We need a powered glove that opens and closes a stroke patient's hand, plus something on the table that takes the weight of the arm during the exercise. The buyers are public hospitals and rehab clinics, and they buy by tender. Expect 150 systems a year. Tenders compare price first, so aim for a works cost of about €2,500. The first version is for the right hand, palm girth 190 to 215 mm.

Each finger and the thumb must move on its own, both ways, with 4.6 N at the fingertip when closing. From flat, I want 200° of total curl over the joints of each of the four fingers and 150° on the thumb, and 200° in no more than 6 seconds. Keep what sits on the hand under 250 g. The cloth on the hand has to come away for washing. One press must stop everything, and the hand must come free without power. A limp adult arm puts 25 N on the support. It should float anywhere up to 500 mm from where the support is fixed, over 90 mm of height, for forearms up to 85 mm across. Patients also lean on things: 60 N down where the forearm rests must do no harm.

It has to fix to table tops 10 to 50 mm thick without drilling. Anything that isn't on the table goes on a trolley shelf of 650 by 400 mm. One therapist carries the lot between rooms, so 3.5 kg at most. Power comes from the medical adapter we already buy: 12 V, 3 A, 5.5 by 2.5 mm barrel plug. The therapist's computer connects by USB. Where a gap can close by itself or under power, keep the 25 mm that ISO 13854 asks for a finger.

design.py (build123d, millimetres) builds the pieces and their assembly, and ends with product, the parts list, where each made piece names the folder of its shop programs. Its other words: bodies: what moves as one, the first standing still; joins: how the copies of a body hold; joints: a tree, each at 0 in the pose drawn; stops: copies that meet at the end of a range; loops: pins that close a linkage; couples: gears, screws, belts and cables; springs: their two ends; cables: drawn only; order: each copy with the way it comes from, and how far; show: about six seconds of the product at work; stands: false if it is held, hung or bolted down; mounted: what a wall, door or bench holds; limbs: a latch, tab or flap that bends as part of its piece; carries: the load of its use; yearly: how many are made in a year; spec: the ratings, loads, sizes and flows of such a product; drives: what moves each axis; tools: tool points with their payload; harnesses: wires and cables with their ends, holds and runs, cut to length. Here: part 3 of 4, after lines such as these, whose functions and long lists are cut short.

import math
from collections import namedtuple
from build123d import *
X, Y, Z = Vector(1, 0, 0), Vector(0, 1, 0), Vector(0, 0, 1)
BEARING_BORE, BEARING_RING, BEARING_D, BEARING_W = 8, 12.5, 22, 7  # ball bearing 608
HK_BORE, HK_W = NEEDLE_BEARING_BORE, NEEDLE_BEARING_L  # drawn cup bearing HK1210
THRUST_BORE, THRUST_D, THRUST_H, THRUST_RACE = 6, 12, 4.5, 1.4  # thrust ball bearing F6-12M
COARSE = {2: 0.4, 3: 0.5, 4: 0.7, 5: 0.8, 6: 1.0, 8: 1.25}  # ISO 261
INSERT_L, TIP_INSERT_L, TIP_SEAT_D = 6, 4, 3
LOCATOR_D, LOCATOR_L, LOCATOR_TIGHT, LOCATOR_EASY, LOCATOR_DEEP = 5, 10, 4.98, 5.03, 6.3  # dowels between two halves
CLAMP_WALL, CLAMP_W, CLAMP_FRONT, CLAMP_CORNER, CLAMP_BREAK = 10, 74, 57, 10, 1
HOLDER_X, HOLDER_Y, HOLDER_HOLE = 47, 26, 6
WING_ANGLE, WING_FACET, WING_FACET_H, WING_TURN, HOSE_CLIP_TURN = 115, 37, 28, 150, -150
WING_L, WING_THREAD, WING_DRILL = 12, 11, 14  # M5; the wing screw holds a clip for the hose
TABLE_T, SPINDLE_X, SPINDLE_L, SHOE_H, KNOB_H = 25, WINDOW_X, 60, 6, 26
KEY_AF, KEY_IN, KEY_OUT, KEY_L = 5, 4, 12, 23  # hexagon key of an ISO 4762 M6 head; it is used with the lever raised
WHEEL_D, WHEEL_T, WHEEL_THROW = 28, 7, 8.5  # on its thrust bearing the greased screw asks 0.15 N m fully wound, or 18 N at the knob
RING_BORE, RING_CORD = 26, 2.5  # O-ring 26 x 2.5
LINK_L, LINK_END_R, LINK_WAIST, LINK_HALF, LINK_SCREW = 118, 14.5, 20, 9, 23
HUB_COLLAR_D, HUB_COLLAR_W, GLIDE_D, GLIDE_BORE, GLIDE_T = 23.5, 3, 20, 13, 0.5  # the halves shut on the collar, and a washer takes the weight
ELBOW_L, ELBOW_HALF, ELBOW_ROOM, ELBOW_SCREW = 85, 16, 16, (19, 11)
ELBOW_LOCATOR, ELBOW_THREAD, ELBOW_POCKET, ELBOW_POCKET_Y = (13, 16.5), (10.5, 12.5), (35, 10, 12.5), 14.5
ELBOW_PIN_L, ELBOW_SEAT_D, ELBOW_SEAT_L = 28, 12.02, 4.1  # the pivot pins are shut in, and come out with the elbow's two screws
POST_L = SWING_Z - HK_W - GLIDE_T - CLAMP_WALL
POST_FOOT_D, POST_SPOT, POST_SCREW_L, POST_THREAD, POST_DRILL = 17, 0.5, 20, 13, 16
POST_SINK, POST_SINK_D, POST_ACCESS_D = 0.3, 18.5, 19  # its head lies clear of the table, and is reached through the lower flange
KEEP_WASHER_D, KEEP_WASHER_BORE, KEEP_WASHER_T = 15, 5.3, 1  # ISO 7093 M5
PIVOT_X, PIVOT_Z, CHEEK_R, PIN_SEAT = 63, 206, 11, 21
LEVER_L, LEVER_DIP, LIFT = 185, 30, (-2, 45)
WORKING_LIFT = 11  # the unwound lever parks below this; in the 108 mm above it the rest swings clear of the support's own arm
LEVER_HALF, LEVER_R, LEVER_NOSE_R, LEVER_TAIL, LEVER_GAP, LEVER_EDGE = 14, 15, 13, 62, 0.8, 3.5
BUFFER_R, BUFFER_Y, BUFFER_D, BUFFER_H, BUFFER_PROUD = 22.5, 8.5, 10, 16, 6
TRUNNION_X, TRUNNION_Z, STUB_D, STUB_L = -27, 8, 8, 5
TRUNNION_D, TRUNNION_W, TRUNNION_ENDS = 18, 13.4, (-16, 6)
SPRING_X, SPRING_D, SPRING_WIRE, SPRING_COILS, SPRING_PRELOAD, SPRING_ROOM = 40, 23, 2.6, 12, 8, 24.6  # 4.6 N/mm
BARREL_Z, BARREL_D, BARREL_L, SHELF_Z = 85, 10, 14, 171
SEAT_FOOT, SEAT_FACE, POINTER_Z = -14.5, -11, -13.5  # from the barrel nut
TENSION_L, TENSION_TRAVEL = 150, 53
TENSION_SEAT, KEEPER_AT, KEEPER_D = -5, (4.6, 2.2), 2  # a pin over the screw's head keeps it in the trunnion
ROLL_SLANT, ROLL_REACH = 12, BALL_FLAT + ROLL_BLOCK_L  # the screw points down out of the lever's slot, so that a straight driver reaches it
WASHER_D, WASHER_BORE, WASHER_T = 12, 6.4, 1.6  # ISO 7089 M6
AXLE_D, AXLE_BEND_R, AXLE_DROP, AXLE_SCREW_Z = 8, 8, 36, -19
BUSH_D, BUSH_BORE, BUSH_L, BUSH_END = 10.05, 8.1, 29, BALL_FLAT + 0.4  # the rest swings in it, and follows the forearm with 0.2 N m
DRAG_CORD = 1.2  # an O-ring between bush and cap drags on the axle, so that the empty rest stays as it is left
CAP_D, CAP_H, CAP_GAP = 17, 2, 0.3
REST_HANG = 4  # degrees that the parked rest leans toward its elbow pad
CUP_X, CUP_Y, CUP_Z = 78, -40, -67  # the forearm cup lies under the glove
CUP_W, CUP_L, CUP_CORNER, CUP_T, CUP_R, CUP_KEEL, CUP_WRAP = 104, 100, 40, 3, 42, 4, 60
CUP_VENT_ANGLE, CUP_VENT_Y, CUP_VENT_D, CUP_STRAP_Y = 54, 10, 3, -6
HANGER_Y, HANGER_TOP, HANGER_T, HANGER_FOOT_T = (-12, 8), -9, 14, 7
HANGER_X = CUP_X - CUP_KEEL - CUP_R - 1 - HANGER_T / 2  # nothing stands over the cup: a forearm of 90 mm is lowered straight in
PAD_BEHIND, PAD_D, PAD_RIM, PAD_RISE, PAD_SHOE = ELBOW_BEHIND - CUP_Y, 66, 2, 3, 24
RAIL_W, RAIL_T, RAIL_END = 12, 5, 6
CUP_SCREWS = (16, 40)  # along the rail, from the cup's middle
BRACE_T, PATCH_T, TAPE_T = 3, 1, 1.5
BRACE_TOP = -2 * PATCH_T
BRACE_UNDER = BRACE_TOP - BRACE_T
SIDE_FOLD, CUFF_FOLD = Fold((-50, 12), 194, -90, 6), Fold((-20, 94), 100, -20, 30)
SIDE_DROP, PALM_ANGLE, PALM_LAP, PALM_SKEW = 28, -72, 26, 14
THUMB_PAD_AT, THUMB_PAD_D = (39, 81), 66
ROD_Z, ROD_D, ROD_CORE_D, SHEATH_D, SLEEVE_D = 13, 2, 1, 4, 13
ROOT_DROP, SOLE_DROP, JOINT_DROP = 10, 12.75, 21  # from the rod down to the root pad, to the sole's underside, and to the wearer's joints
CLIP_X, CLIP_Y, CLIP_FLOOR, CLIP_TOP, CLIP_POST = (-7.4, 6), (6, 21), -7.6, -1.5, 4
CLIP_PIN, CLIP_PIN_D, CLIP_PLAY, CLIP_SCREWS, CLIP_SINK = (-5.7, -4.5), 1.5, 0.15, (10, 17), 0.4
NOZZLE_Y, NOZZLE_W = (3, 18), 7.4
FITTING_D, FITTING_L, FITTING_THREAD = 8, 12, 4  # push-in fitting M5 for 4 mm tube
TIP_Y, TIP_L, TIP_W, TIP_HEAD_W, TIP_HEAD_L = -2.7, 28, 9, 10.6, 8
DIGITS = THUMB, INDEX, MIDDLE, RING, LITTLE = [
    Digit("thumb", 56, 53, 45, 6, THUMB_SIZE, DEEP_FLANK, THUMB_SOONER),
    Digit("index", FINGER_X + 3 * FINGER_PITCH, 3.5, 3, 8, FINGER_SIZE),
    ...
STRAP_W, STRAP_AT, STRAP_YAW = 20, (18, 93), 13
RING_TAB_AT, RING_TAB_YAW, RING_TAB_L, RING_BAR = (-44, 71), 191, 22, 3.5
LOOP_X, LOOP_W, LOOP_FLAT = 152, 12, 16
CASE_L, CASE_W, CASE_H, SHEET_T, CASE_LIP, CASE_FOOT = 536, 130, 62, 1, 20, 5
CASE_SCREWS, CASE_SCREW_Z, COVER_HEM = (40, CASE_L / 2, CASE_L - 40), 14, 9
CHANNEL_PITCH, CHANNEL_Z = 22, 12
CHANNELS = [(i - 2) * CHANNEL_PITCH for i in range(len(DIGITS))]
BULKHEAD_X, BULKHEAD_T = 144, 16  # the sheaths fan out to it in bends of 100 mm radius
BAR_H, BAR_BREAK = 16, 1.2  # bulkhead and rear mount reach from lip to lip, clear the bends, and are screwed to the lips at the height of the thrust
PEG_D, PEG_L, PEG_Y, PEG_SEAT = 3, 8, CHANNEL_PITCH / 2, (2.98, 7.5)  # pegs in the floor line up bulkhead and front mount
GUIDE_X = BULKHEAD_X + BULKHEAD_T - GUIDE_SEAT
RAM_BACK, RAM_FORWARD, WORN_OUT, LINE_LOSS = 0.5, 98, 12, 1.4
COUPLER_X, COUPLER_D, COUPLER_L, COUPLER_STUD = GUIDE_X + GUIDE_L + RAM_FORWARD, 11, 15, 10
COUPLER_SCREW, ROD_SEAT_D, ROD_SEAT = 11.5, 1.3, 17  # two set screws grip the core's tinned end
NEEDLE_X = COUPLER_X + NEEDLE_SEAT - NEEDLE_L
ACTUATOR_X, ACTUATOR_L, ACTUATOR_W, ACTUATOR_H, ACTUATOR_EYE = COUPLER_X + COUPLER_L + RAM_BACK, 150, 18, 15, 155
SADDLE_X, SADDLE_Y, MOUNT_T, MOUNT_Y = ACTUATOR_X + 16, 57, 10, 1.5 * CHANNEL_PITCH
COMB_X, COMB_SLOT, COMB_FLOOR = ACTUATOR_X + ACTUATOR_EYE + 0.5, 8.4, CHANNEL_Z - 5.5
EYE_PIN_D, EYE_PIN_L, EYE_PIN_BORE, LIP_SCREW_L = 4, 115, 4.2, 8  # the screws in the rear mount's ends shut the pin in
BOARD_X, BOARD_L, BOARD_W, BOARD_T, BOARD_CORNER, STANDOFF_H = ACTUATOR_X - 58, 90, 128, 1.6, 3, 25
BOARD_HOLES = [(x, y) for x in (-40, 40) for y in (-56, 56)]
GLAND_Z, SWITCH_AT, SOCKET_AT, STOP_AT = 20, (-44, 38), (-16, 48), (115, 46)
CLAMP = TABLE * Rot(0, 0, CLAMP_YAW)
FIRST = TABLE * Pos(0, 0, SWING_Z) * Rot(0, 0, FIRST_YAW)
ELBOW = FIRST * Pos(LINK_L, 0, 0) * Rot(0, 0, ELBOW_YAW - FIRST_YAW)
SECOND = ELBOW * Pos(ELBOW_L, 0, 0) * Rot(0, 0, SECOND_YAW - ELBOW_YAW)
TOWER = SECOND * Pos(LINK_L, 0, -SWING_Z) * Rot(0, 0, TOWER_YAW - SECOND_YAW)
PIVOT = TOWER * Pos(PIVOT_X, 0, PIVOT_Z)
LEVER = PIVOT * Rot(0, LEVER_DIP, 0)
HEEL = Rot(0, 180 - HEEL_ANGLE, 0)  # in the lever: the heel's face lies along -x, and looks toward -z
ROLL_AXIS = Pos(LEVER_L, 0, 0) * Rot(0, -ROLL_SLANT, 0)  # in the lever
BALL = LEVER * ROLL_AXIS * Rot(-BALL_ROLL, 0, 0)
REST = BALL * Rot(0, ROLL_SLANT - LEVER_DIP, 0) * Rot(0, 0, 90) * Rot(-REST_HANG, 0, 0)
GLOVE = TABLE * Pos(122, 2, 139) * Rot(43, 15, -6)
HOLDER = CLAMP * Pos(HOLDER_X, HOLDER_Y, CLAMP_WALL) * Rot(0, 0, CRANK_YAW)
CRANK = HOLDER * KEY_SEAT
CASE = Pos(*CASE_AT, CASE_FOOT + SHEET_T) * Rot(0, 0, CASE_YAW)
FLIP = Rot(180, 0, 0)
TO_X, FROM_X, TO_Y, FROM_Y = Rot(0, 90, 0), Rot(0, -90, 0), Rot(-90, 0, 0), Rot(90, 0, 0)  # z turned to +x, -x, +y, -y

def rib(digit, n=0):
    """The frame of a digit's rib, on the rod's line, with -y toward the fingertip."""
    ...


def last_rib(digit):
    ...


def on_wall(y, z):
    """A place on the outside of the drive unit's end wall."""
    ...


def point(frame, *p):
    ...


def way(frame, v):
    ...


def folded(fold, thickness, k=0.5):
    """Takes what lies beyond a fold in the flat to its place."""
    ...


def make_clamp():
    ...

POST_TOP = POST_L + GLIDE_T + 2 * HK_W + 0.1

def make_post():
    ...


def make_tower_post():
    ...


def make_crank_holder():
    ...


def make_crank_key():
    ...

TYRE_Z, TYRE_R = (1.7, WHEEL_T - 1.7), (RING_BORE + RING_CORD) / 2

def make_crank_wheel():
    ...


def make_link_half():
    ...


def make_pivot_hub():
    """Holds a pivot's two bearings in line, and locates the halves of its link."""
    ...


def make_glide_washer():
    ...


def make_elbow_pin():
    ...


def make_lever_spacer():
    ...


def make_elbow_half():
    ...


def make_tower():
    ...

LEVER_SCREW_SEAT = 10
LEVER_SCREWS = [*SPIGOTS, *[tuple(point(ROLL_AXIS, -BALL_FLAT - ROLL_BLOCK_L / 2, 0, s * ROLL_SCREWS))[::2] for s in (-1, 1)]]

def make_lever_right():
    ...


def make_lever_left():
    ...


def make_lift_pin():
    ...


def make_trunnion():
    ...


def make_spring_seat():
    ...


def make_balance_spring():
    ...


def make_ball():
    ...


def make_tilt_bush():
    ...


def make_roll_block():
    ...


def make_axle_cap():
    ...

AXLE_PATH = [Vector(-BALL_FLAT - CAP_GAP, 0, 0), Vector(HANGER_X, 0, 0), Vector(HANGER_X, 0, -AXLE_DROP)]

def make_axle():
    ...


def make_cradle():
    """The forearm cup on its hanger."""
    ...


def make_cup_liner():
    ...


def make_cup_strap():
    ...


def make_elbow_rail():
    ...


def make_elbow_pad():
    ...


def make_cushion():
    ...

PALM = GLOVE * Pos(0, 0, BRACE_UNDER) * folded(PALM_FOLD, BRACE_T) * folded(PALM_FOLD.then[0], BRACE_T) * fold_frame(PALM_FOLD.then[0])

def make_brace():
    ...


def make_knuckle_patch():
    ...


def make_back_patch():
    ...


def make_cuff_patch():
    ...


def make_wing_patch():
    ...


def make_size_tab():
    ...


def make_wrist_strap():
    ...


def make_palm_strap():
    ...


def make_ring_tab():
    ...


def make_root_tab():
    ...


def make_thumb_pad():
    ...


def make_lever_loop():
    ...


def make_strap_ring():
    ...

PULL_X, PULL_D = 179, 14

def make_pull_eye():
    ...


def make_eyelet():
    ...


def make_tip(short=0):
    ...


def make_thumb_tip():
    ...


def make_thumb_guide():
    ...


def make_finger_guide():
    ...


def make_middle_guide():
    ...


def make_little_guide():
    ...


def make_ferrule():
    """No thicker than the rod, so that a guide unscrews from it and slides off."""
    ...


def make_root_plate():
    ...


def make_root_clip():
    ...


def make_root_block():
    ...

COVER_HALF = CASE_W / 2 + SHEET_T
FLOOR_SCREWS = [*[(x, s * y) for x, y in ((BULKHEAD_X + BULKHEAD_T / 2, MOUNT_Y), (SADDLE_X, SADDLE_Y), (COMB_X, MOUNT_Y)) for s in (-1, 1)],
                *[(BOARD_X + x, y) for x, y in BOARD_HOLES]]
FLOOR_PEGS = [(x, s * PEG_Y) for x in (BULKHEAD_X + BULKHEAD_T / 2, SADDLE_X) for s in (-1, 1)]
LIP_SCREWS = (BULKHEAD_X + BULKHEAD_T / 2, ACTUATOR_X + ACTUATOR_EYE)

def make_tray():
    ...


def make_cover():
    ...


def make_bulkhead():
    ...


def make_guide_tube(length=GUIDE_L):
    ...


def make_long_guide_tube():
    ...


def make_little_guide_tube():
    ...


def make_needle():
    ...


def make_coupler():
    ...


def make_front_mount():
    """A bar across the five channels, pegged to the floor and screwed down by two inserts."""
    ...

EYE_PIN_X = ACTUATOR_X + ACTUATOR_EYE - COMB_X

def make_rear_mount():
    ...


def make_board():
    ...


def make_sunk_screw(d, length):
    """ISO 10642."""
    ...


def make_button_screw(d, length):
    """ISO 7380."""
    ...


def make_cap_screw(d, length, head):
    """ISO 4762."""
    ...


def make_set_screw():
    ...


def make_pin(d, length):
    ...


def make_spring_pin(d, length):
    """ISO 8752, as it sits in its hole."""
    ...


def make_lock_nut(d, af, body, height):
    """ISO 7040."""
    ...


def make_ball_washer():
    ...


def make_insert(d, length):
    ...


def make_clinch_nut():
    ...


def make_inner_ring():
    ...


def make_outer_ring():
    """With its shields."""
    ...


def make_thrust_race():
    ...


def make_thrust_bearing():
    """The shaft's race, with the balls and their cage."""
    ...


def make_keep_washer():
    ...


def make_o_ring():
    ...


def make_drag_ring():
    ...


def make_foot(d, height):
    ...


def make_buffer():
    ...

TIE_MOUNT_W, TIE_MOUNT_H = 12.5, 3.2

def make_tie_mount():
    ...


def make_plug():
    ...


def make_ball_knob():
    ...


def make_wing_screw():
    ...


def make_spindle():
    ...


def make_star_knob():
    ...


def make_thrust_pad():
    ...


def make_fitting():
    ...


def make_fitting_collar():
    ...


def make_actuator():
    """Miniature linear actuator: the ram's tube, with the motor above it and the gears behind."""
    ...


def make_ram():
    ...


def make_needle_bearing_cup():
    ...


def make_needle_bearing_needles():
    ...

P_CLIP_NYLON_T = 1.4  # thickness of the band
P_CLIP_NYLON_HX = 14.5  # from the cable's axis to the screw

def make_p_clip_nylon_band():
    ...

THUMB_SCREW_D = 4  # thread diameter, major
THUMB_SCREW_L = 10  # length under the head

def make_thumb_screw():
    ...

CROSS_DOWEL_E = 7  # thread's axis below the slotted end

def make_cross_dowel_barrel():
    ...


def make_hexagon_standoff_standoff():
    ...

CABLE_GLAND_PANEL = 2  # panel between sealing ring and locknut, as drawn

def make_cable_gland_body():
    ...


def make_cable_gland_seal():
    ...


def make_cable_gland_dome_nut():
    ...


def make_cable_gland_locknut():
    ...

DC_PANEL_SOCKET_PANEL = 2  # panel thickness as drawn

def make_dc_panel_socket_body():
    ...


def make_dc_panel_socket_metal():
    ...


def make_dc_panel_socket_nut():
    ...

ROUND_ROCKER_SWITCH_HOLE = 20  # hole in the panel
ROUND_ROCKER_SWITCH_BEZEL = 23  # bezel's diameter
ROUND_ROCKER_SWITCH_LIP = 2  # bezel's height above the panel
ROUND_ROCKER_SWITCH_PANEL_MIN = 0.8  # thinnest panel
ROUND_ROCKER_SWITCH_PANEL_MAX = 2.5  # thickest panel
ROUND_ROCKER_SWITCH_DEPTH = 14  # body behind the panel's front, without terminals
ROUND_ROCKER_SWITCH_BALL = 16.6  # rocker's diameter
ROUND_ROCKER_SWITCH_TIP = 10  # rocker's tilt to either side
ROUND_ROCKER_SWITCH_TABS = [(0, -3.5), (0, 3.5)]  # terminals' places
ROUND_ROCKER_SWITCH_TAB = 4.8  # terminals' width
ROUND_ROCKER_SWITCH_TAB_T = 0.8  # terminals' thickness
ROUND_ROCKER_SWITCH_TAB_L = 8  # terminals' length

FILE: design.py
def make_round_rocker_switch_body():
    r, down = ROUND_ROCKER_SWITCH_HOLE / 2 - 0.15, (Align.CENTER, Align.CENTER, Align.MAX)
    with BuildPart() as body:
        Cylinder(ROUND_ROCKER_SWITCH_BEZEL / 2, ROUND_ROCKER_SWITCH_LIP, align=(Align.CENTER, Align.CENTER, Align.MIN))
        fillet(body.edges().group_by(Axis.Z)[-1], ROUND_ROCKER_SWITCH_LIP / 2)
        Cylinder(r, ROUND_ROCKER_SWITCH_DEPTH, align=down)
        with BuildSketch(Plane.XZ):
            for s in (-1, 1):
                with BuildLine():
                    Polyline((s * (r - 1), -ROUND_ROCKER_SWITCH_PANEL_MIN), (s * (r + 0.15), -ROUND_ROCKER_SWITCH_PANEL_MIN), (s * (r + 0.9), -ROUND_ROCKER_SWITCH_PANEL_MAX - 0.4), (s * (r - 0.2), -ROUND_ROCKER_SWITCH_DEPTH + 1), (s * (r - 1), -ROUND_ROCKER_SWITCH_DEPTH + 1), close=True)
                make_face()
        extrude(amount=2.5, both=True)  # sprung wings: their slope grips the hole's back edge at any panel thickness
        Sphere(ROUND_ROCKER_SWITCH_BALL / 2 + 0.2, mode=Mode.SUBTRACT)  # the seat that the rocker tips in
        with Locations(*[(x, y, 0.5 - ROUND_ROCKER_SWITCH_DEPTH) for x, y in ROUND_ROCKER_SWITCH_TABS]):
            Box(ROUND_ROCKER_SWITCH_TAB, ROUND_ROCKER_SWITCH_TAB_T, ROUND_ROCKER_SWITCH_TAB_L + 0.5, align=down)
        with Locations(*[Location((x, y, 3 - ROUND_ROCKER_SWITCH_DEPTH - ROUND_ROCKER_SWITCH_TAB_L), (90, 0, 0)) for x, y in ROUND_ROCKER_SWITCH_TABS]):
            Cylinder(ROUND_ROCKER_SWITCH_TAB / 6, 2, mode=Mode.SUBTRACT)
    return body.part


def make_round_rocker_switch_rocker():
    r, up = ROUND_ROCKER_SWITCH_BALL / 2, ROUND_ROCKER_SWITCH_LIP - 0.2
    with BuildPart() as rocker:
        with Locations(Location((0, 0, 0), (ROUND_ROCKER_SWITCH_TIP, 0, 0))):
            Sphere(r)  # a ball cut to a rocker, so that it tips in its seat without a gap
            with Locations((0, 0, -r / 2)):
                Box(2 * r, 2 * r, r, align=(Align.CENTER, Align.CENTER, Align.MAX), mode=Mode.SUBTRACT)
            for side, align in ((1, Align.MIN), (-1, Align.MAX)):
                with Locations(Location((0, 0, up), (side * ROUND_ROCKER_SWITCH_TIP, 0, 0))):
                    Box(3 * r, 3 * r, 2 * r, align=(Align.CENTER, align, Align.MIN), mode=Mode.SUBTRACT)
            with Locations(Location((0, 0, up), (ROUND_ROCKER_SWITCH_TIP, 0, 0))):
                with Locations((0, r / 2, 0)):
                    Box(r / 12, r / 3, 0.4, mode=Mode.SUBTRACT)  # I
            with Locations(Location((0, 0, up), (-ROUND_ROCKER_SWITCH_TIP, 0, 0))):
                with Locations((0, -r / 2, 0)):
                    Torus(r / 6, r / 24, mode=Mode.SUBTRACT)  # O
    return rocker.part


EMERGENCY_STOP_D = 16  # threaded body in the hole
EMERGENCY_STOP_COLLAR = 20  # collar diameter
EMERGENCY_STOP_COLLAR_H = 5  # collar height
EMERGENCY_STOP_HEAD = 30  # mushroom head diameter
EMERGENCY_STOP_HEAD_H = 14  # head height
EMERGENCY_STOP_RISE = 27  # head's top above the panel, without a key
EMERGENCY_STOP_TRAVEL = 4  # travel to the latch
EMERGENCY_STOP_KEY_D = 0  # lock barrel in the head, 0 for twist release
EMERGENCY_STOP_PANEL = 2  # panel thickness that it is drawn for
EMERGENCY_STOP_MAX_PANEL = 3.5  # thickest panel
EMERGENCY_STOP_NUT = 20  # fixing ring diameter
EMERGENCY_STOP_NUT_H = 4  # fixing ring height
EMERGENCY_STOP_DEEP = 28  # depth behind the panel's front, without solder tabs
EMERGENCY_STOP_BLOCK_W = 8.8  # width of one contact block
EMERGENCY_STOP_BLOCK_L = 17.8  # length of the contact blocks
EMERGENCY_STOP_BLOCKS = 2  # contact blocks side by side
EMERGENCY_STOP_SCREW = 0  # head of a terminal screw, turned from behind (0: solder tabs)
EMERGENCY_STOP_TERM_W = 2.8  # solder tab's width (0: screw terminals)
EMERGENCY_STOP_TERM_T = 0.5  # solder tab's thickness
EMERGENCY_STOP_TERM_L = 6  # solder tab's length


def make_emergency_stop_body():
    with BuildPart() as body:
        Cylinder(EMERGENCY_STOP_COLLAR / 2, EMERGENCY_STOP_COLLAR_H, align=(Align.CENTER, Align.CENTER, Align.MIN))
        fillet(body.edges().group_by(Axis.Z)[-1], 1.2)
        Cylinder(EMERGENCY_STOP_D / 2, EMERGENCY_STOP_MAX_PANEL + EMERGENCY_STOP_NUT_H + 2, rotation=(180, 0, 0), align=(Align.CENTER, Align.CENTER, Align.MIN))
        with Locations((0, 0, EMERGENCY_STOP_COLLAR_H)):
            Cylinder(0.41 * EMERGENCY_STOP_D + 0.15, 2 * EMERGENCY_STOP_TRAVEL + 2, mode=Mode.SUBTRACT)  # the head's stem slides here
    return body.part


def make_emergency_stop_head():
    with BuildPart() as head:
        with Locations((0, 0, EMERGENCY_STOP_RISE - EMERGENCY_STOP_HEAD_H / 2)):
            Cylinder(EMERGENCY_STOP_HEAD / 2, EMERGENCY_STOP_HEAD_H)
        fillet(head.edges().group_by(Axis.Z)[-1], 0.5 * EMERGENCY_STOP_HEAD_H)
        fillet(head.edges().group_by(Axis.Z)[0], 1.5)
        with Locations((0, 0, EMERGENCY_STOP_COLLAR_H - 0.8)):
            Cylinder(0.41 * EMERGENCY_STOP_D, EMERGENCY_STOP_RISE - EMERGENCY_STOP_COLLAR_H - 2, align=(Align.CENTER, Align.CENTER, Align.MIN))
        if EMERGENCY_STOP_KEY_D:
            with Locations((0, 0, EMERGENCY_STOP_RISE - 1)):
                Cylinder(EMERGENCY_STOP_KEY_D / 2, 5, align=(Align.CENTER, Align.CENTER, Align.MIN))
            with Locations((0, 0, EMERGENCY_STOP_RISE + 4)):
                Box(2, 0.55 * EMERGENCY_STOP_KEY_D, 6, mode=Mode.SUBTRACT)  # keyway
        else:
            with BuildSketch(Plane.XY.offset(EMERGENCY_STOP_RISE)):  # arrows that show the way to turn
                for a in (0, 120, 240):
                    SlotArc(CenterArc((0, 0), 0.19 * EMERGENCY_STOP_HEAD, a, 60), 0.035 * EMERGENCY_STOP_HEAD)
                    with Locations(Location((0.19 * EMERGENCY_STOP_HEAD * math.cos(math.radians(a)), 0.19 * EMERGENCY_STOP_HEAD * math.sin(math.radians(a)), 0), (0, 0, a + 30))):
                        RegularPolygon(0.07 * EMERGENCY_STOP_HEAD, 3)
            extrude(amount=-0.7, mode=Mode.SUBTRACT)
    return head.part


def make_emergency_stop_nut():
    with BuildPart() as nut:
        with Locations((0, 0, -EMERGENCY_STOP_PANEL - EMERGENCY_STOP_NUT_H / 2)):
            Cylinder(EMERGENCY_STOP_NUT / 2, EMERGENCY_STOP_NUT_H)
            with PolarLocations(EMERGENCY_STOP_NUT / 2, 12):
                Cylinder(0.05 * EMERGENCY_STOP_NUT, EMERGENCY_STOP_NUT_H, mode=Mode.SUBTRACT)
            Cylinder(EMERGENCY_STOP_D / 2, EMERGENCY_STOP_NUT_H, mode=Mode.SUBTRACT)
    return nut.part


def make_emergency_stop_contacts():
    top = -EMERGENCY_STOP_MAX_PANEL - EMERGENCY_STOP_NUT_H - 2
    with BuildPart() as contacts:
        with Locations((0, 0, top - 3)):
            Box(EMERGENCY_STOP_COLLAR, EMERGENCY_STOP_COLLAR, 6)  # coupling on the body's end
        fillet(contacts.edges().filter_by(Axis.Z), 2)
        with Locations((0, 0, (top - 6 - EMERGENCY_STOP_DEEP) / 2)):
            with GridLocations(EMERGENCY_STOP_BLOCK_W, 0, EMERGENCY_STOP_BLOCKS, 1):
                Box(EMERGENCY_STOP_BLOCK_W - 0.3, EMERGENCY_STOP_BLOCK_L, EMERGENCY_STOP_DEEP + top - 6)
        if EMERGENCY_STOP_SCREW:
            with GridLocations(EMERGENCY_STOP_BLOCK_W, EMERGENCY_STOP_BLOCK_L, EMERGENCY_STOP_BLOCKS, 2):
                with Locations((0, 0, 8 - EMERGENCY_STOP_DEEP)):
                    Box(4.5, 12, 4.5, mode=Mode.SUBTRACT)  # the wire goes in at the block's end
            with GridLocations(EMERGENCY_STOP_BLOCK_W, EMERGENCY_STOP_BLOCK_L - 10, EMERGENCY_STOP_BLOCKS, 2):
                with Locations((0, 0, -EMERGENCY_STOP_DEEP)):
                    Cylinder(EMERGENCY_STOP_SCREW / 2 + 0.5, 6, mode=Mode.SUBTRACT)
                with Locations((0, 0, 2.2 - EMERGENCY_STOP_DEEP)):
                    Cylinder(EMERGENCY_STOP_SCREW / 2, 2.4)  # terminal screw, sunk
                with Locations((0, 0, 1 - EMERGENCY_STOP_DEEP)):
                    Box(EMERGENCY_STOP_SCREW, 1, 1.6, mode=Mode.SUBTRACT)
        else:
            with Locations((0, 0, -EMERGENCY_STOP_DEEP - EMERGENCY_STOP_TERM_L / 2)):
                with GridLocations(EMERGENCY_STOP_BLOCK_W, EMERGENCY_STOP_BLOCK_L - 1.6 * EMERGENCY_STOP_TERM_W, EMERGENCY_STOP_BLOCKS, 2):
                    Box(EMERGENCY_STOP_TERM_W, EMERGENCY_STOP_TERM_T, EMERGENCY_STOP_TERM_L)
    return contacts.part


# ---------------------------------------------------------------- places
def turned_over(frame, length):
    """The upper and the lower half of a link."""
    return [frame, frame * Pos(length, 0, 0) * Rot(0, 180, 0)]


LINK_HALVES = turned_over(FIRST, LINK_L) + turned_over(SECOND, LINK_L)
ELBOW_HALVES = turned_over(ELBOW, ELBOW_L)
SWING_PIVOTS = [link * Pos(x, 0, 0) for link in (FIRST, SECOND) for x in (0, LINK_L)]
PIVOT_BEARINGS = [pivot * side for pivot in SWING_PIVOTS for side in (Pos(), FLIP)]
GLIDES = [place * Pos(0, 0, HK_W) for place in PIVOT_BEARINGS[1:-1]]
BEARINGS = [LEVER * side * Pos(0, 0, LEVER_HALF - BEARING_W) for side in (TO_Y, FROM_Y)]
POSTS = [pivot * Pos(0, 0, -HK_W - GLIDE_T - POST_L) for pivot in (PIVOT_BEARINGS[0], PIVOT_BEARINGS[-1])]
LIFT_PIN = PIVOT * Pos(0, -PIN_SEAT, 0) * TO_Y
BUFFERS = [LEVER * Rot(0, -LIFT[1], 0) * HEEL * Pos(-BUFFER_R, s * BUFFER_Y, -BUFFER_H) for s in (-1, 1)]
AXLE_CAP = REST * Pos(AXLE_PATH[0]) * FROM_X
CUP = REST * Pos(CUP_X, CUP_Y, CUP_Z)
PAD = CUP * Pos(0, PAD_BEHIND, 0)
END_SCREWS = [*[post * Pos(0, 0, POST_TOP + KEEP_WASHER_T) for post in POSTS], LIFT_PIN * Pos(0, 0, 2 * PIN_SEAT)]
STUB = point(TOWER.inverse() * LEVER, TRUNNION_X, 0, TRUNNION_Z)
SCREW_LEAN = Rot(0, math.degrees(math.atan2(STUB.X - SPRING_X, STUB.Z - BARREL_Z)), 0)
SEAT = TOWER * Pos(SPRING_X, 0, BARREL_Z)
TRUNNION, BARREL = TOWER * Pos(STUB) * SCREW_LEAN, SEAT * SCREW_LEAN
ROLL_SEAT = LEVER * ROLL_AXIS * Pos(-ROLL_REACH, 0, 0) * FROM_X
SPINDLE = CLAMP * Pos(SPINDLE_X, 0, -TABLE_T - SHOE_H - SPINDLE_L)
FACET = CLAMP * Rot(0, 0, WING_ANGLE) * Pos(WING_FACET, 0, CLAMP_WALL / 2) * TO_X
WHEEL = CRANK * Pos(0, 0, KEY_OUT)
BRACE, ON_BRACE = GLOVE * Pos(0, 0, BRACE_UNDER), GLOVE * Pos(0, 0, BRACE_TOP)
RING_TAB = ON_BRACE * Pos(*RING_TAB_AT) * Rot(0, 0, RING_TAB_YAW)
PALM_STRAP = PALM * Pos(4, -6, BRACE_T) * Rot(0, 0, PALM_SKEW)
ROOTS = [rib(d) for d in DIGITS]
TIPS = [last_rib(d) for d in DIGITS]
LANES = [CASE * Pos(0, y, CHANNEL_Z) for y in CHANNELS]
FITTINGS = [root * Pos(0, NOZZLE_Y[1], 0) * TO_Y for root in ROOTS] + [lane * Pos(BULKHEAD_X, 0, 0) * FROM_X for lane in LANES]
SIDES = [CASE * Pos(x, 0, CASE_SCREW_Z) * side for x in CASE_SCREWS for side in (TO_Y, FROM_Y)]
BOARD = CASE * Pos(BOARD_X, 0, STANDOFF_H)
TIE_MOUNTS = [CASE * Pos(x, y, BAR_H) for x, y in FLOOR_PEGS[:2]]
LIP_SCREW_PLACES = [CASE * Pos(x, 0, CHANNEL_Z) * side * Pos(0, 0, COVER_HALF) for x in LIP_SCREWS for side in (TO_Y, FROM_Y)]
GLAND, SWITCH, SOCKET, STOP = on_wall(0, GLAND_Z), on_wall(*SWITCH_AT), on_wall(*SOCKET_AT), CASE * Pos(*STOP_AT, CASE_H + SHEET_T)
LOCATORS = [half * Pos(*ELBOW_LOCATOR, -LOCATOR_L / 2) for half in ELBOW_HALVES]
INSERTS = [LEVER * Pos(x, 0, z) * TO_Y for x, z in LEVER_SCREWS] + [CASE * Pos(x, y, 0) * FLIP for x, y in FLOOR_SCREWS[2:4]]

CASE_SCREW_PLACES = [*[CASE * Pos(x, y, -SHEET_T) * FLIP for x, y in FLOOR_SCREWS], *[BOARD * Pos(x, y, BOARD_T) for x, y in BOARD_HOLES], *[side * Pos(0, 0, COVER_HALF + SHEET_T) for side in SIDES]]

if __name__ == "__main__":
    def copies(piece, places):
        return [place * piece for place in places]

    assembly = Compound(children=[
        CLAMP * make_clamp(),  # Clamp-1
        SPINDLE * make_spindle(),  # Clamp spindle-1
        SPINDLE * make_star_knob(),  # Clamp knob-1
        SPINDLE * Pos(0, 0, SPINDLE_L) * make_thrust_pad(),  # Thrust pad-1
        FACET * Rot(0, 0, HOSE_CLIP_TURN) * Pos(-P_CLIP_NYLON_HX, 0, 0) * make_p_clip_nylon_band(),  # Hose clip-1
        FACET * Pos(0, 0, 2 * P_CLIP_NYLON_T + 0.2) * Rot(0, 0, WING_TURN) * make_wing_screw(),  # Wing screw-1
        CLAMP * Pos(HOLDER_X, -HOLDER_Y, CLAMP_WALL) * make_plug(),  # Hole plug-1
        HOLDER * make_crank_holder(),  # Crank holder-1
        CRANK * Pos(0, 0, -KEY_IN) * make_crank_key(),  # Crank key-1
        WHEEL * make_crank_wheel(),  # Crank wheel-1
        WHEEL * Pos(0, WHEEL_THROW, WHEEL_T) * make_ball_knob(),  # Crank knob-1
        WHEEL * Pos(0, WHEEL_THROW, 0) * FLIP * make_button_screw(5, 16),  # Knob screw-1
        POSTS[0] * make_post(),  # Post-1
        CLAMP * Pos(0, 0, POST_SINK) * FLIP * make_sunk_screw(8, POST_SCREW_L),  # Post screw-1
        POSTS[1] * make_tower_post(),  # Tower post-1
        *copies(make_keep_washer(), [post * Pos(0, 0, POST_TOP) for post in POSTS]),  # Keep washer
        *copies(make_button_screw(5, 10), END_SCREWS),  # End screw
        *copies(make_link_half(), LINK_HALVES),  # Link half
        *copies(make_sunk_screw(4, 14), [half * Pos(LINK_L - LINK_SCREW, 0, LINK_HALF) for half in LINK_HALVES]),  # Link screw
        *copies(make_elbow_half(), ELBOW_HALVES),  # Elbow half
        *copies(make_sunk_screw(4, 25), [half * Pos(ELBOW_L - ELBOW_SCREW[0], ELBOW_SCREW[1], ELBOW_HALF) for half in ELBOW_HALVES]),  # Elbow screw
        *copies(make_elbow_pin(), [pivot * Pos(0, 0, -ELBOW_PIN_L / 2) for pivot in SWING_PIVOTS[1:3]]),  # Elbow pin
        *copies(make_pin(LOCATOR_D, LOCATOR_L), LOCATORS),  # Dowel
        *copies(make_insert(3, INSERT_L), INSERTS),  # Insert M3
        *copies(make_outer_ring(), BEARINGS),  # Bearing outer
        *copies(make_inner_ring(), BEARINGS),  # Bearing inner
        *copies(make_pivot_hub(), SWING_PIVOTS),  # Pivot hub
        *copies(make_needle_bearing_cup(), PIVOT_BEARINGS),  # Pivot bearing
        *copies(make_needle_bearing_needles(), PIVOT_BEARINGS),  # Pivot rollers
        *copies(make_glide_washer(), GLIDES),  # Glide washer
        PIVOT * TO_Y * Pos(0, 0, BEARING_W - LEVER_HALF) * make_lever_spacer(),  # Lever spacer-1
        *copies(make_o_ring(), SWING_PIVOTS + [WHEEL * Pos(0, 0, z) for z in TYRE_Z]),  # Bumper ring
        TOWER * make_tower(),  # Tower-1
        *copies(make_buffer(), BUFFERS),  # Lift buffer
        LEVER * make_lever_right(),  # Lever right-1
        LEVER * make_lever_left(),  # Lever left-1
        *copies(make_cap_screw(3, 16, 5.5), [LEVER * Pos(x, LEVER_SCREW_SEAT, z) * TO_Y for x, z in LEVER_SCREWS]),  # Lever screw
        LIFT_PIN * make_lift_pin(),  # Lift pin-1
        TRUNNION * make_trunnion(),  # Trunnion-1
        TRUNNION * Pos(0, 0, TENSION_SEAT - THRUST_H) * make_thrust_race(),  # Thrust race-1
        TRUNNION * Pos(0, 0, TENSION_SEAT - THRUST_H + THRUST_RACE) * make_thrust_bearing(),  # Thrust bearing-1
        TRUNNION * Pos(0, 0, TENSION_SEAT) * make_cap_screw(6, TENSION_L, 10),  # Tension screw-1
        TRUNNION * Pos(KEEPER_AT[0], -TRUNNION_W / 2, KEEPER_AT[1]) * TO_Y * make_spring_pin(KEEPER_D, TRUNNION_W),  # Keeper pin-1
        BARREL * Pos(0, BARREL_L / 2, 0) * TO_Y * Rot(0, 0, 90) * make_cross_dowel_barrel(),  # Barrel nut-1
        BARREL * Pos(0, 0, -BARREL_D / 2) * FLIP * make_lock_nut(6, 10, 5.2, 7),  # Tension nut-1
        SEAT * make_spring_seat(),  # Spring seat-1
        SEAT * Pos(0, 0, SEAT_FACE) * make_balance_spring(),  # Balance spring-1
        BALL * TO_X * make_ball(),  # Ball-1
        ROLL_SEAT * make_ball_washer(),  # Ball washer-1
        ROLL_SEAT * make_roll_block(),  # Roll block-1
        ROLL_SEAT * Pos(0, 0, WASHER_T) * make_cap_screw(6, 20, 10),  # Ball screw-1
        REST * make_axle(),  # Axle-1
        REST * TO_X * Pos(0, 0, BUSH_END - BUSH_L) * make_tilt_bush(),  # Tilt bush-1
        REST * TO_X * Pos(0, 0, BUSH_END - BUSH_L - DRAG_CORD / 2) * make_drag_ring(),  # Drag ring-1
        AXLE_CAP * make_axle_cap(),  # Axle cap-1
        AXLE_CAP * Pos(0, 0, CAP_H) * make_button_screw(5, 12),  # Axle screw-1
        REST * make_cradle(),  # Cradle-1
        REST * Pos(HANGER_X, HANGER_Y[0], AXLE_SCREW_Z) * FROM_Y * make_button_screw(3, 16),  # Hanger screw-1
        CUP * Pos(0, 0, CUP_T) * make_cup_liner(),  # Cup liner-1
        CUP * Pos(0, CUP_STRAP_Y, -TAPE_T) * make_cup_strap(),  # Cup strap-1
        CUP * make_elbow_rail(),  # Elbow rail-1
        *copies(make_sunk_screw(3, CUP_T + RAIL_T), [CUP * Pos(0, y, CUP_T) for y in CUP_SCREWS]),  # Rail screw
        PAD * make_elbow_pad(),  # Elbow pad-1
        PAD * Pos(0, 0, PAD_RISE + CUP_T) * make_insert(THUMB_SCREW_D, INSERT_L),  # Insert M4-1
        PAD * Pos(0, 0, -RAIL_T) * FLIP * make_thumb_screw(),  # Pad screw-1
        PAD * Pos(0, 0, PAD_RISE + CUP_T) * make_cushion(),  # Cushion-1
        LEVER * Pos(LOOP_X, 0, LEVER_NOSE_R) * Rot(0, 0, 90) * make_lever_loop(),  # Lever loop-1
        BRACE * make_brace(),  # Brace-1
        ON_BRACE * make_knuckle_patch(),  # Knuckle patch-1
        ON_BRACE * make_back_patch(),  # Back patch-1
        ON_BRACE * make_cuff_patch(),  # Cuff patch-1
        BRACE * folded(CUFF_FOLD, BRACE_T) * Pos(0, 0, BRACE_T) * make_wing_patch(),  # Wing patch-1
        ON_BRACE * Pos(0, 0, PATCH_T) * make_size_tab(),  # Size tab-1
        ON_BRACE * Pos(*STRAP_AT) * Rot(0, 0, STRAP_YAW) * make_wrist_strap(),  # Wrist strap-1
        RING_TAB * make_ring_tab(),  # Ring tab-1
        RING_TAB * Pos(RING_TAB_L, 0, PATCH_T + RING_BAR / 2 + 0.05) * make_strap_ring(),  # Strap ring-1
        PALM_STRAP * make_palm_strap(),  # Palm strap-1
        PALM_STRAP * Pos(PULL_X, 0, 0) * make_pull_eye(),  # Pull eye-1
        BRACE * Pos(*THUMB_PAD_AT, -BRACE_T) * make_thumb_pad(),  # Thumb pad-1
        *copies(make_root_tab(), [root * Pos(0, 0, -ROD_Z - PATCH_T) for root in ROOTS]),  # Root tab
        *copies(make_root_plate(), [root * Pos(0, 0, -ROD_Z) for root in ROOTS]),  # Root plate
        *copies(make_root_clip(), ROOTS),  # Root clip
        *copies(make_sunk_screw(2, 5), [root * Pos(0, y, CLIP_FLOOR - CLIP_SINK) for root in ROOTS for y in CLIP_SCREWS]),  # Root screw
        *copies(make_spring_pin(CLIP_PIN_D, 14), [root * Pos(CLIP_PIN[0], CLIP_Y[0] + 0.5, CLIP_PIN[1]) * TO_Y for root in ROOTS]),  # Root pin
        *copies(make_root_block(), ROOTS),  # Root block
        *copies(make_fitting(), FITTINGS),  # Fitting
        *copies(make_fitting_collar(), FITTINGS),  # Fitting collar
        *copies(make_eyelet(), [rib(d, n) * TO_Y for d in DIGITS for n in range(d.ribs)]),  # Eyelet
        TIPS[0] * make_thumb_guide(),  # Thumb guide-1
        *copies(make_finger_guide(), TIPS[1::2]),  # Finger guide
        TIPS[2] * make_middle_guide(),  # Middle guide-1
        TIPS[4] * make_little_guide(),  # Little guide-1
        TIPS[0] * make_thumb_tip(),  # Thumb tip-1
        *copies(make_tip(), TIPS[1:]),  # Tip
        *copies(make_insert(2, TIP_INSERT_L), [tip * Pos(0, TIP_Y, 0) * TO_Y for tip in TIPS]),  # Insert M2
        *copies(make_ferrule(), [tip * Pos(0, TIP_Y, 0) * FROM_Y for tip in TIPS]),  # Ferrule
        CASE * Pos(0, 0, -SHEET_T) * make_tray(),  # Tray-1
        CASE * Pos(0, 0, CASE_H) * make_cover(),  # Cover-1
        *copies(make_foot(16, CASE_FOOT), [CASE * Pos(x, y, -SHEET_T) for x in (20, CASE_L - 25) for y in (-48, 48)]),  # Foot
        *copies(make_clinch_nut(), [side * Pos(0, 0, CASE_W / 2) * FLIP for side in SIDES]),  # Clinch nut
        *copies(make_button_screw(3, 6), CASE_SCREW_PLACES),  # Case screw
        CASE * Pos(BULKHEAD_X + BULKHEAD_T / 2, 0, 0) * make_bulkhead(),  # Bulkhead-1
        *copies(make_pin(PEG_D, PEG_L), [CASE * Pos(x, y, -SHEET_T - 0.5) for x, y in FLOOR_PEGS[:2]]),  # Bulkhead dowel
        *copies(make_tie_mount(), TIE_MOUNTS),  # Tie mount
        *copies(make_guide_tube(), [lane * Pos(GUIDE_X, 0, 0) * TO_X for lane in LANES[1:4]]),  # Guide tube
        LANES[0] * Pos(GUIDE_X, 0, 0) * TO_X * make_long_guide_tube(),  # Long guide tube-1
        LANES[4] * Pos(GUIDE_X, 0, 0) * TO_X * make_little_guide_tube(),  # Little guide tube-1
        *copies(make_needle(), [lane * Pos(NEEDLE_X, 0, 0) * TO_X for lane in LANES]),  # Needle
        *copies(make_coupler(), [lane * Pos(COUPLER_X, 0, 0) * TO_X for lane in LANES]),  # Coupler
        *copies(make_set_screw(), [lane * Pos(COUPLER_X + COUPLER_SCREW, 0, 0) * side * Pos(0, 0, ROD_CORE_D / 2 + 4) for side in (Pos(), FLIP) for lane in LANES]),  # Set screw
        *copies(make_ram(), [lane * Pos(COUPLER_X + COUPLER_L, 0, 0) * TO_X for lane in LANES]),  # Actuator ram
        *copies(make_actuator(), [lane * Pos(ACTUATOR_X, 0, 0) for lane in LANES]),  # Actuator
        CASE * Pos(SADDLE_X, 0, 0) * make_front_mount(),  # Front mount-1
        CASE * Pos(COMB_X, 0, 0) * make_rear_mount(),  # Rear mount-1
        CASE * Pos(COMB_X + EYE_PIN_X, -EYE_PIN_L / 2, CHANNEL_Z) * TO_Y * make_pin(EYE_PIN_D, EYE_PIN_L),  # Eye pin-1
        *copies(make_button_screw(5, LIP_SCREW_L), LIP_SCREW_PLACES),  # Lip screw
        *copies(make_hexagon_standoff_standoff(), [BOARD * Pos(x, y, -STANDOFF_H) for x, y in BOARD_HOLES]),  # Standoff
        BOARD * make_board(),  # Board-1
        GLAND * make_cable_gland_body(),  # Gland-1
        GLAND * make_cable_gland_seal(),  # Gland seal-1
        GLAND * make_cable_gland_dome_nut(),  # Gland dome-1
        GLAND * Pos(0, 0, CABLE_GLAND_PANEL - SHEET_T) * make_cable_gland_locknut(),  # Gland nut-1
        SOCKET * make_dc_panel_socket_body(),  # Power socket-1
        SOCKET * make_dc_panel_socket_metal(),  # Socket contacts-1
        SOCKET * Pos(0, 0, DC_PANEL_SOCKET_PANEL - SHEET_T) * make_dc_panel_socket_nut(),  # Socket nut-1
        SWITCH * make_round_rocker_switch_body(),  # Switch-1
        SWITCH * make_round_rocker_switch_rocker(),  # Switch rocker-1
        STOP * make_emergency_stop_body(),  # Stop body-1
        STOP * make_emergency_stop_head(),  # Stop head-1
        STOP * Pos(0, 0, EMERGENCY_STOP_PANEL - SHEET_T) * make_emergency_stop_nut(),  # Stop nut-1
        STOP * make_emergency_stop_contacts(),  # Stop contacts-1
    ])


# ---------------------------------------------------------------- product
WHITE, BLACK, CLOTH, PILE, SOFT, BLUE, SMOKE = "#eef0f2 plastic", "#17171a plastic", "#2c2d35 fabric", "#1c1b23 fabric", "#23252c rubber", "#45a8dc plastic", "#5d6478 plastic"
COATED = "#eef0f2 paint"
MADE = {
    "Clamp": ("aluminium 6061-T6", COATED), "Crank holder": ("PA12", WHITE), "Crank key": ("stainless steel 303", "stainless steel"), "Crank wheel": ("PA12", WHITE),
    "Post": ("alloy steel 42CrMo4", "nickel"), "Tower post": ("alloy steel 42CrMo4", "nickel"),
    "Link half": ("aluminium 6061-T6", COATED), "Elbow half": ("aluminium 6061-T6", COATED), "Tower": ("PA12", WHITE),
    "Lever right": ("PA12", WHITE), "Lever left": ("PA12", WHITE), "Lift pin": ("stainless steel 303", "stainless steel"), "Trunnion": ("PA12", BLACK),
    "Pivot hub": ("aluminium 6061-T6", "aluminium"), "Lever spacer": ("aluminium 6061-T6", "aluminium"),
    "Spring seat": ("PA12", BLACK), "Balance spring": ("spring steel", "zinc steel"), "Ball": ("aluminium 6061-T6", "chrome"),
    "Axle": ("stainless steel 304", "stainless steel"), "Axle cap": ("stainless steel 303", "chrome"), "Cradle": ("PA12", BLACK),
    "Cup liner": ("fabric", PILE), "Elbow pad": ("PA12", "#26272e plastic"), "Cushion": ("fabric", CLOTH), "Lever loop": ("fabric", PILE),
    "Brace": ("fabric", CLOTH),  # jersey-faced neoprene, as are the liner and the cushion
    "Knuckle patch": ("fabric", PILE), "Back patch": ("fabric", PILE), "Cuff patch": ("fabric", PILE), "Wing patch": ("fabric", PILE), "Size tab": ("fabric", CLOTH),
    "Wrist strap": ("fabric", PILE), "Ring tab": ("fabric", PILE), "Palm strap": ("fabric", PILE), "Thumb pad": ("fabric", CLOTH), "Root tab": ("fabric", CLOTH),
    "Root plate": ("stainless steel 304", "stainless steel"), "Root clip": ("PA12", BLUE), "Root block": ("aluminium 6061-T6", "#55586a anodised aluminium"),
    "Eyelet": ("acetal (POM)", BLUE), "Tip": ("PC", SMOKE), "Thumb tip": ("PC", SMOKE),
    "Thumb guide": ("TPE", SOFT), "Finger guide": ("TPE", SOFT), "Middle guide": ("TPE", SOFT), "Little guide": ("TPE", SOFT),
    "Ferrule": ("stainless steel 303", "stainless steel"), "Tray": ("aluminium 5052-H32", "grey paint"), "Cover": ("aluminium 5052-H32", "white paint"),
    "Bulkhead": ("aluminium 6061-T6", "aluminium"), "Guide tube": ("stainless steel 304", "stainless steel"), "Needle": ("stainless steel 304", "stainless steel"),
    "Coupler": ("aluminium 6061-T6", "aluminium"), "Front mount": ("PA12", WHITE), "Rear mount": ("aluminium 6061-T6", "aluminium"), "Board": ("FR4", "green"),
    "Roll block": ("aluminium 6061-T6", "aluminium"), "Tilt bush": ("acetal (POM)", BLACK), "Glide washer": ("acetal (POM)", BLACK), "Elbow pin": ("hardened shaft steel", "steel"),
    "Elbow rail": ("aluminium 6061-T6", "#17171a anodised aluminium"), "Cup strap": ("fabric", PILE), "Long guide tube": ("stainless steel 304", "stainless steel"),
    "Little guide tube": ("stainless steel 304", "stainless steel"),
}


def thread(male, d, start, end, pitch=None):
    return {"male": male, "d": d, "pitch": pitch or COARSE[d], "from": [0, 0, start], "to": [0, 0, end]}


def unit(name, material, finish, grams, *threads):
    return {"bought": name, "material": material, "finish": finish, "grams": grams, **({"threads": list(threads)} if threads else {})}


ACTUATOR = "miniature linear actuator 12 V 0.65 A, 63:1 gears and lead screw, stroke 100, 100 N, 20 mm/s, with position potentiometer"
FITTING = "mini push-in fitting M5, 4 mm tube, straight, round body"
PIVOT_BEARING, THRUST_BEARING = "drawn cup needle bearing HK1210, 12 x 16 x 10", "thrust ball bearing F6-12M, 6 x 12 x 4.5"
STAR_KNOB = "star knob 40, M8x60 stud with ball end, DIN 6336"
CABLE_GLAND = "cable gland M20 x 1.5, cable 7 to 13 mm, nylon, IP68"
BARREL_SOCKET = "DC barrel socket, panel 5.5 x 2.5, M12, 24 V 5 A"
ROCKER_SWITCH = "round rocker switch, hole 20, on-off, 10 A 250 V"
STOP_BUTTON = "emergency stop button 16 mm, 30 mm head, twist release, 1 NC"
BOUGHT = {
    "Clamp spindle": unit(STAR_KNOB, "steel", "zinc steel", 25, thread(True, 8, 0, SPINDLE_L)), "Clamp knob": unit(STAR_KNOB, "pa6", BLACK, 16.5),
    "Thrust pad": unit("snap-on thrust pad 25 for an M8 ball end", "pom", BLACK, 3),
    "Wing screw": unit(f"wing screw M5 x {WING_L} with plastic wings", "steel", BLACK, 4.5, thread(True, 5, 0, -WING_L)),
    "Hose clip": unit("nylon P-clip 13 mm, 12 wide, M5, black", "pa6", BLACK, 1.43), "Post screw": {"bought": f"ISO10642 M8x{POST_SCREW_L}"},
    "Hole plug": unit("push-in rubber plug for a 6 mm hole, stem 6.4, head 8.5", "rubber", "black rubber", 0.3),
    "Crank knob": unit("ball knob DIN 319 C20, M5, black", "phenolic plastic", "polished black plastic", 5.5, thread(False, 5, 0, 9.1)),
    "Knob screw": {"bought": "ISO7380 M5x16"}, "End screw": {"bought": "ISO7380 M5x10", "finish": "stainless steel"},
    "Link screw": {"bought": "ISO10642 M4x14", "finish": "blackened steel"}, "Elbow screw": {"bought": "ISO10642 M4x25", "finish": "blackened steel"},
    "Bulkhead dowel": {"bought": f"ISO2338 {PEG_D}x{PEG_L}"}, "Dowel": {"bought": f"ISO2338 {LOCATOR_D}x{LOCATOR_L}"}, "Insert M3": {"bought": f"INSERT M3x{INSERT_L}"},
    "Bearing outer": {"bought": "BEARING 608"}, "Bearing inner": {"bought": "BEARING 608"}, "Bumper ring": {"bought": f"ORING {RING_BORE}x{RING_CORD}"},
    "Pivot bearing": unit(PIVOT_BEARING, "steel", "bright steel", 2.53), "Pivot rollers": unit(PIVOT_BEARING, "bearing steel 100Cr6", "bright steel", 2.07),
    "Thrust race": unit(THRUST_BEARING, "bearing steel 100Cr6", "bright steel", 0.8), "Thrust bearing": unit(THRUST_BEARING, "bearing steel 100Cr6", "bright steel", 1.4),
    "Keep washer": unit("large washer ISO 7093 M5, 15 x 1, zinc steel", "steel", "zinc steel", 1.2),
    "Lift buffer": unit(f"plain round buffer {BUFFER_D} x {BUFFER_H}, polyurethane rubber 90 Shore A", "rubber", "black rubber", 1.5), "Insert M2": {"bought": f"INSERT M2x{TIP_INSERT_L}"},
    "Lever screw": {"bought": "ISO4762 M3x16"}, "Tension nut": {"bought": "ISO7040 M6"},
    "Tension screw": unit(f"socket cap screw M6 x {TENSION_L}, threaded to the head, class 12.9", "steel", "blackened steel", 29, thread(True, 6, -2, -TENSION_L)),
    "Barrel nut": unit("cross dowel barrel nut M6, 10 x 14, slotted, steel", "steel", "zinc steel", 6.9,
                       {**thread(False, 6, 0, 0), "from": [-BARREL_D / 2, 0, -CROSS_DOWEL_E], "to": [BARREL_D / 2, 0, -CROSS_DOWEL_E]}),
    "Keeper pin": unit(f"slotted spring pin ISO 8752 {KEEPER_D} x {TRUNNION_W}, stainless", "stainless steel", "stainless steel", 0.2),
    "Ball washer": {"bought": "ISO7089 M6"}, "Ball screw": {"bought": "ISO4762 M6x20"}, "Drag ring": {"bought": f"ORING {AXLE_D}x{DRAG_CORD}"},
    "Axle screw": {"bought": "ISO7380 M5x12", "finish": "stainless steel"}, "Hanger screw": {"bought": "ISO7380 M3x16", "finish": "stainless steel"},
    "Rail screw": {"bought": f"ISO10642 M3x{CUP_T + RAIL_T}"}, "Insert M4": {"bought": f"INSERT M4x{INSERT_L}"},
    "Pad screw": unit("knurled thumb screw DIN 653 M4 x 10, low form", "steel", "zinc steel", 6.1, thread(True, THUMB_SCREW_D, 0, -THUMB_SCREW_L)),
    "Strap ring": unit("rectangular strap ring for 20 mm webbing", "pom", BLACK, 1), "Pull eye": unit("clear snap-together plastic eyelet 12 mm", "pc", "#9a9da8 plastic", 0.4),
    "Root screw": {"bought": "ISO10642 M2x5"}, "Root pin": unit(f"slotted spring pin ISO 8752 {CLIP_PIN_D} x 14, stainless", "stainless steel", "stainless steel", 0.12),
    "Fitting": unit(FITTING, "brass", "nickel", 3, thread(True, 5, 0, -FITTING_THREAD)), "Fitting collar": unit(FITTING, "pom", BLACK, 0.1),
    "Foot": {"bought": f"FOOT 16x{CASE_FOOT}"}, "Clinch nut": {"bought": "CLINCH M3"}, "Case screw": {"bought": "ISO7380 M3x6"}, "Set screw": {"bought": "ISO4026 M3x4"},
    "Actuator": unit(ACTUATOR, "pa6", BLACK, 61), "Actuator ram": unit(ACTUATOR, "aluminium", "aluminium", 13, thread(False, 8, 0, COUPLER_STUD + 2)),
    "Eye pin": {"bought": f"ISO2338 {EYE_PIN_D}x{EYE_PIN_L}"}, "Lip screw": {"bought": f"ISO7380 M5x{LIP_SCREW_L}"},
    "Tie mount": unit(f"self-adhesive cable tie mount {TIE_MOUNT_W} x {TIE_MOUNT_W}, for 2.5 mm ties", "pa6", WHITE, 0.25),
    "Standoff": unit("hexagon standoff M3 x 25, female-female, 5.5 across flats, aluminium", "aluminium", "aluminium", 1.5, thread(False, 3, 0, 8), thread(False, 3, STANDOFF_H, STANDOFF_H - 8)),
    "Gland seal": unit(CABLE_GLAND, "rubber", "black rubber", 2.1), "Gland dome": unit(CABLE_GLAND, "pa6", BLACK, 4.2), "Socket contacts": unit(BARREL_SOCKET, "brass", "nickel", 0.55),
    "Gland": unit(CABLE_GLAND, "pa6", BLACK, 6.5, thread(True, 20, 1, -8, 1.5)), "Gland nut": unit(CABLE_GLAND, "pa6", BLACK, 2, thread(False, 20, -2, -8, 1.5)),
    "Power socket": unit(BARREL_SOCKET, "pa6", BLACK, 2, thread(True, 12, 0, -14, 1)), "Socket nut": unit(BARREL_SOCKET, "brass", "nickel", 2, thread(False, 12, -2, -6.3, 1)),
    "Switch": unit(ROCKER_SWITCH, "pa6", BLACK, 4.1), "Switch rocker": unit(ROCKER_SWITCH, "pc", BLACK, 1.6),
    "Stop body": unit(STOP_BUTTON, "pa6", "yellow plastic", 5, thread(True, 16, -0.5, -9.5, 1)), "Stop head": unit(STOP_BUTTON, "pa6", "red plastic", 6),
    "Stop nut": unit(STOP_BUTTON, "pa6", "grey plastic", 1.5, thread(False, 16, -2, -6, 1)), "Stop contacts": unit(STOP_BUTTON, "pa6", "grey plastic", 5),
}


def named(piece, *numbers):
    return [f"{piece}-{n}" for n in numbers]


def first(piece, count):
    return named(piece, *range(1, count + 1))


def eyelet(i, n):
    return f"Eyelet-{sum(d.ribs for d in DIGITS[:i]) + n + 1}"


def rib_body(digit, n):
    return f"{digit.name} guide" if n else "lever"


def stroke(degrees):
    """Travel of a ram that curls a finger so far."""
    return round(WORN_OUT + LINE_LOSS + math.radians(degrees) * JOINT_DROP)


def curl(digit, travel):
    """Degrees by which an empty guide closes."""
    full = RAM_FORWARD - digit.sooner
    return math.degrees((full - WORN_OUT - LINE_LOSS) / JOINT_DROP) * travel / full


def joint(name, kind, on, moves, frame, axis, span=None, **more):
    return {"name": name, "type": kind, "on": on, "moves": moves, "at": point(frame), "axis": way(frame, axis), **({"range": list(span)} if span else {}), **more}


def put(what, frame=Pos(), side=Z, travel=30):
    return {"put": [what] if isinstance(what, str) else what, "from": way(frame, side), "travel": travel}


def group(name, base, *steps):
    return {"group": name, "steps": [{"put": [base]}, *steps]}


def bearing(n):
    return put([f"Bearing outer-{n}", f"Bearing inner-{n}"], BEARINGS[n - 1], travel=10)


def hub(k):
    seats = [put([f"Pivot bearing-{n}", f"Pivot rollers-{n}"], PIVOT_BEARINGS[n - 1], travel=12) for n in (2 * k - 1, 2 * k)]
    return [group(f"hub {k}", f"Pivot hub-{k}", *seats), put(f"@hub {k}")]


def link(k):
    pairs = [c for piece in ("Link half", "Link screw", "Pivot hub", "Bumper ring") for c in named(piece, 2 * k - 1, 2 * k)]
    return pairs + [c for piece in ("Pivot bearing", "Pivot rollers") for c in first(piece, 4 * k)[-4:]]


def case_screws(*numbers):
    return [put(f"Case screw-{n}", CASE_SCREW_PLACES[n - 1], travel=10) for n in numbers]


# The glove hangs on the lever by its loop, as it is parked between sessions. For wearing, the loop is opened.
SEWN = ("Knuckle patch", "Back patch", "Cuff patch", "Wing patch", "Wrist strap", "Ring tab", "Palm strap", "Thumb pad")
PARKED = [*[f"{piece}-1" for piece in ("Lever loop", "Brace", *SEWN, "Size tab", "Strap ring", "Pull eye")], *first("Root screw", 10),
          *[c for piece in ("Root tab", "Root plate", "Root clip", "Root pin", "Root block", "Fitting", "Fitting collar") for c in first(piece, 5)]]
BODIES = {
    "base": ["Clamp-1"],
    "clamp screw": ["Clamp spindle-1", "Clamp knob-1", "Thrust pad-1"],
    "crank": ["Crank key-1", "Crank wheel-1", "Crank knob-1", "Knob screw-1", *named("Bumper ring", 5, 6)],
    "first link": link(1),
    "elbow": [*first("Elbow half", 2), *first("Elbow screw", 2), *first("Elbow pin", 2), *first("Dowel", 2), *named("Glide washer", 2, 3, 4, 5)],
    "second link": link(2),
    "tower": ["Tower-1", "Balance spring-1", "Tower post-1", "Lift pin-1", "Glide washer-6", "Keep washer-2", "Lever spacer-1", *named("End screw", 2, 3), *first("Bearing inner", 2), *first("Lift buffer", 2)],
    "lever": ["Lever right-1", "Lever left-1", "Roll block-1", *first("Lever screw", 4), *first("Insert M3", 4), *first("Bearing outer", 2), *PARKED],
    "trunnion": ["Trunnion-1", "Keeper pin-1", "Thrust race-1"], "tension screw": ["Tension screw-1", "Tension nut-1", "Thrust bearing-1"],
    "barrel nut": ["Barrel nut-1"], "spring seat": ["Spring seat-1"],
    "ball": ["Ball-1", "Ball screw-1", "Ball washer-1", "Tilt bush-1", "Drag ring-1"],
    "rest": [f"{piece}-1" for piece in ("Axle", "Axle cap", "Axle screw", "Cradle", "Hanger screw", "Cup liner", "Cup strap", "Elbow rail", "Elbow pad", "Insert M4", "Pad screw", "Cushion")]
    + first("Rail screw", 2),
    "stop button": ["Stop head-1"], "rocker": ["Switch rocker-1"],
}
JOINS = [
    ["Thrust pad-1", "Clamp spindle-1", "snap"], ["Hole plug-1", "Clamp-1", "press"], ["Crank holder-1", "Clamp-1", "glue"], ["Crank key-1", "Crank wheel-1", "glue"],
    *[[f"Dowel-{n}", f"Elbow half-{n}", "press"] for n in (1, 2)], *[[dowel, "Bulkhead-1", "press"] for dowel in first("Bulkhead dowel", 2)],
    *[[f"Pivot bearing-{n + 1}", f"Pivot hub-{n // 2 + 1}", "press"] for n in range(8)],
    *[[f"Pivot hub-{n}", f"Link half-{half}", "glue"] for pair in ((1, 2), (3, 4)) for n in pair for half in pair],  # retaining compound
    *[[f"Insert M3-{n + 1}", host, "press"] for n, host in enumerate(4 * ["Lever left-1"] + 2 * ["Front mount-1"])], ["Insert M4-1", "Elbow pad-1", "press"],  # knurled and melted in
    ["Bearing outer-1", "Lever right-1", "press"], ["Bearing outer-2", "Lever left-1", "press"], *[[buffer, "Tower-1", "glue"] for buffer in first("Lift buffer", 2)],
    ["Keeper pin-1", "Trunnion-1", "press"], ["Tower post-1", "Tower-1", "glue"], ["Tilt bush-1", "Ball-1", "press"], ["Roll block-1", "Lever left-1", "glue"],
    ["Post screw-1", "Post-1", "glue"], ["Axle screw-1", "Axle-1", "glue"],  # medium threadlocker
    ["Cup liner-1", "Cradle-1", "glue"], ["Cup strap-1", "Cradle-1", "glue"], ["Cushion-1", "Elbow pad-1", "glue"],
    ["Lever loop-1", "Lever left-1", "tie"], ["Lever loop-1", "Palm strap-1", "sew"], ["Pull eye-1", "Palm strap-1", "snap"],
    *[[f"{piece}-1", "Brace-1", "sew"] for piece in SEWN],
    ["Size tab-1", "Knuckle patch-1", "sew"],
    *[[mount, "Bulkhead-1", "glue"] for mount in first("Tie mount", 2)],
    *[[foot, "Tray-1", "glue"] for foot in first("Foot", 4)], *[[nut, "Tray-1", "press"] for nut in first("Clinch nut", len(SIDES))], ["Switch-1", "Tray-1", "snap"],
]
TURN, WOUND = 360 / COARSE[8], {"tension": 12 * 360}  # twelve turns keep the spring seated through the whole lift
AT_WORK = {"lift": WORKING_LIFT, "tilt": WORKING_LIFT + REST_HANG}
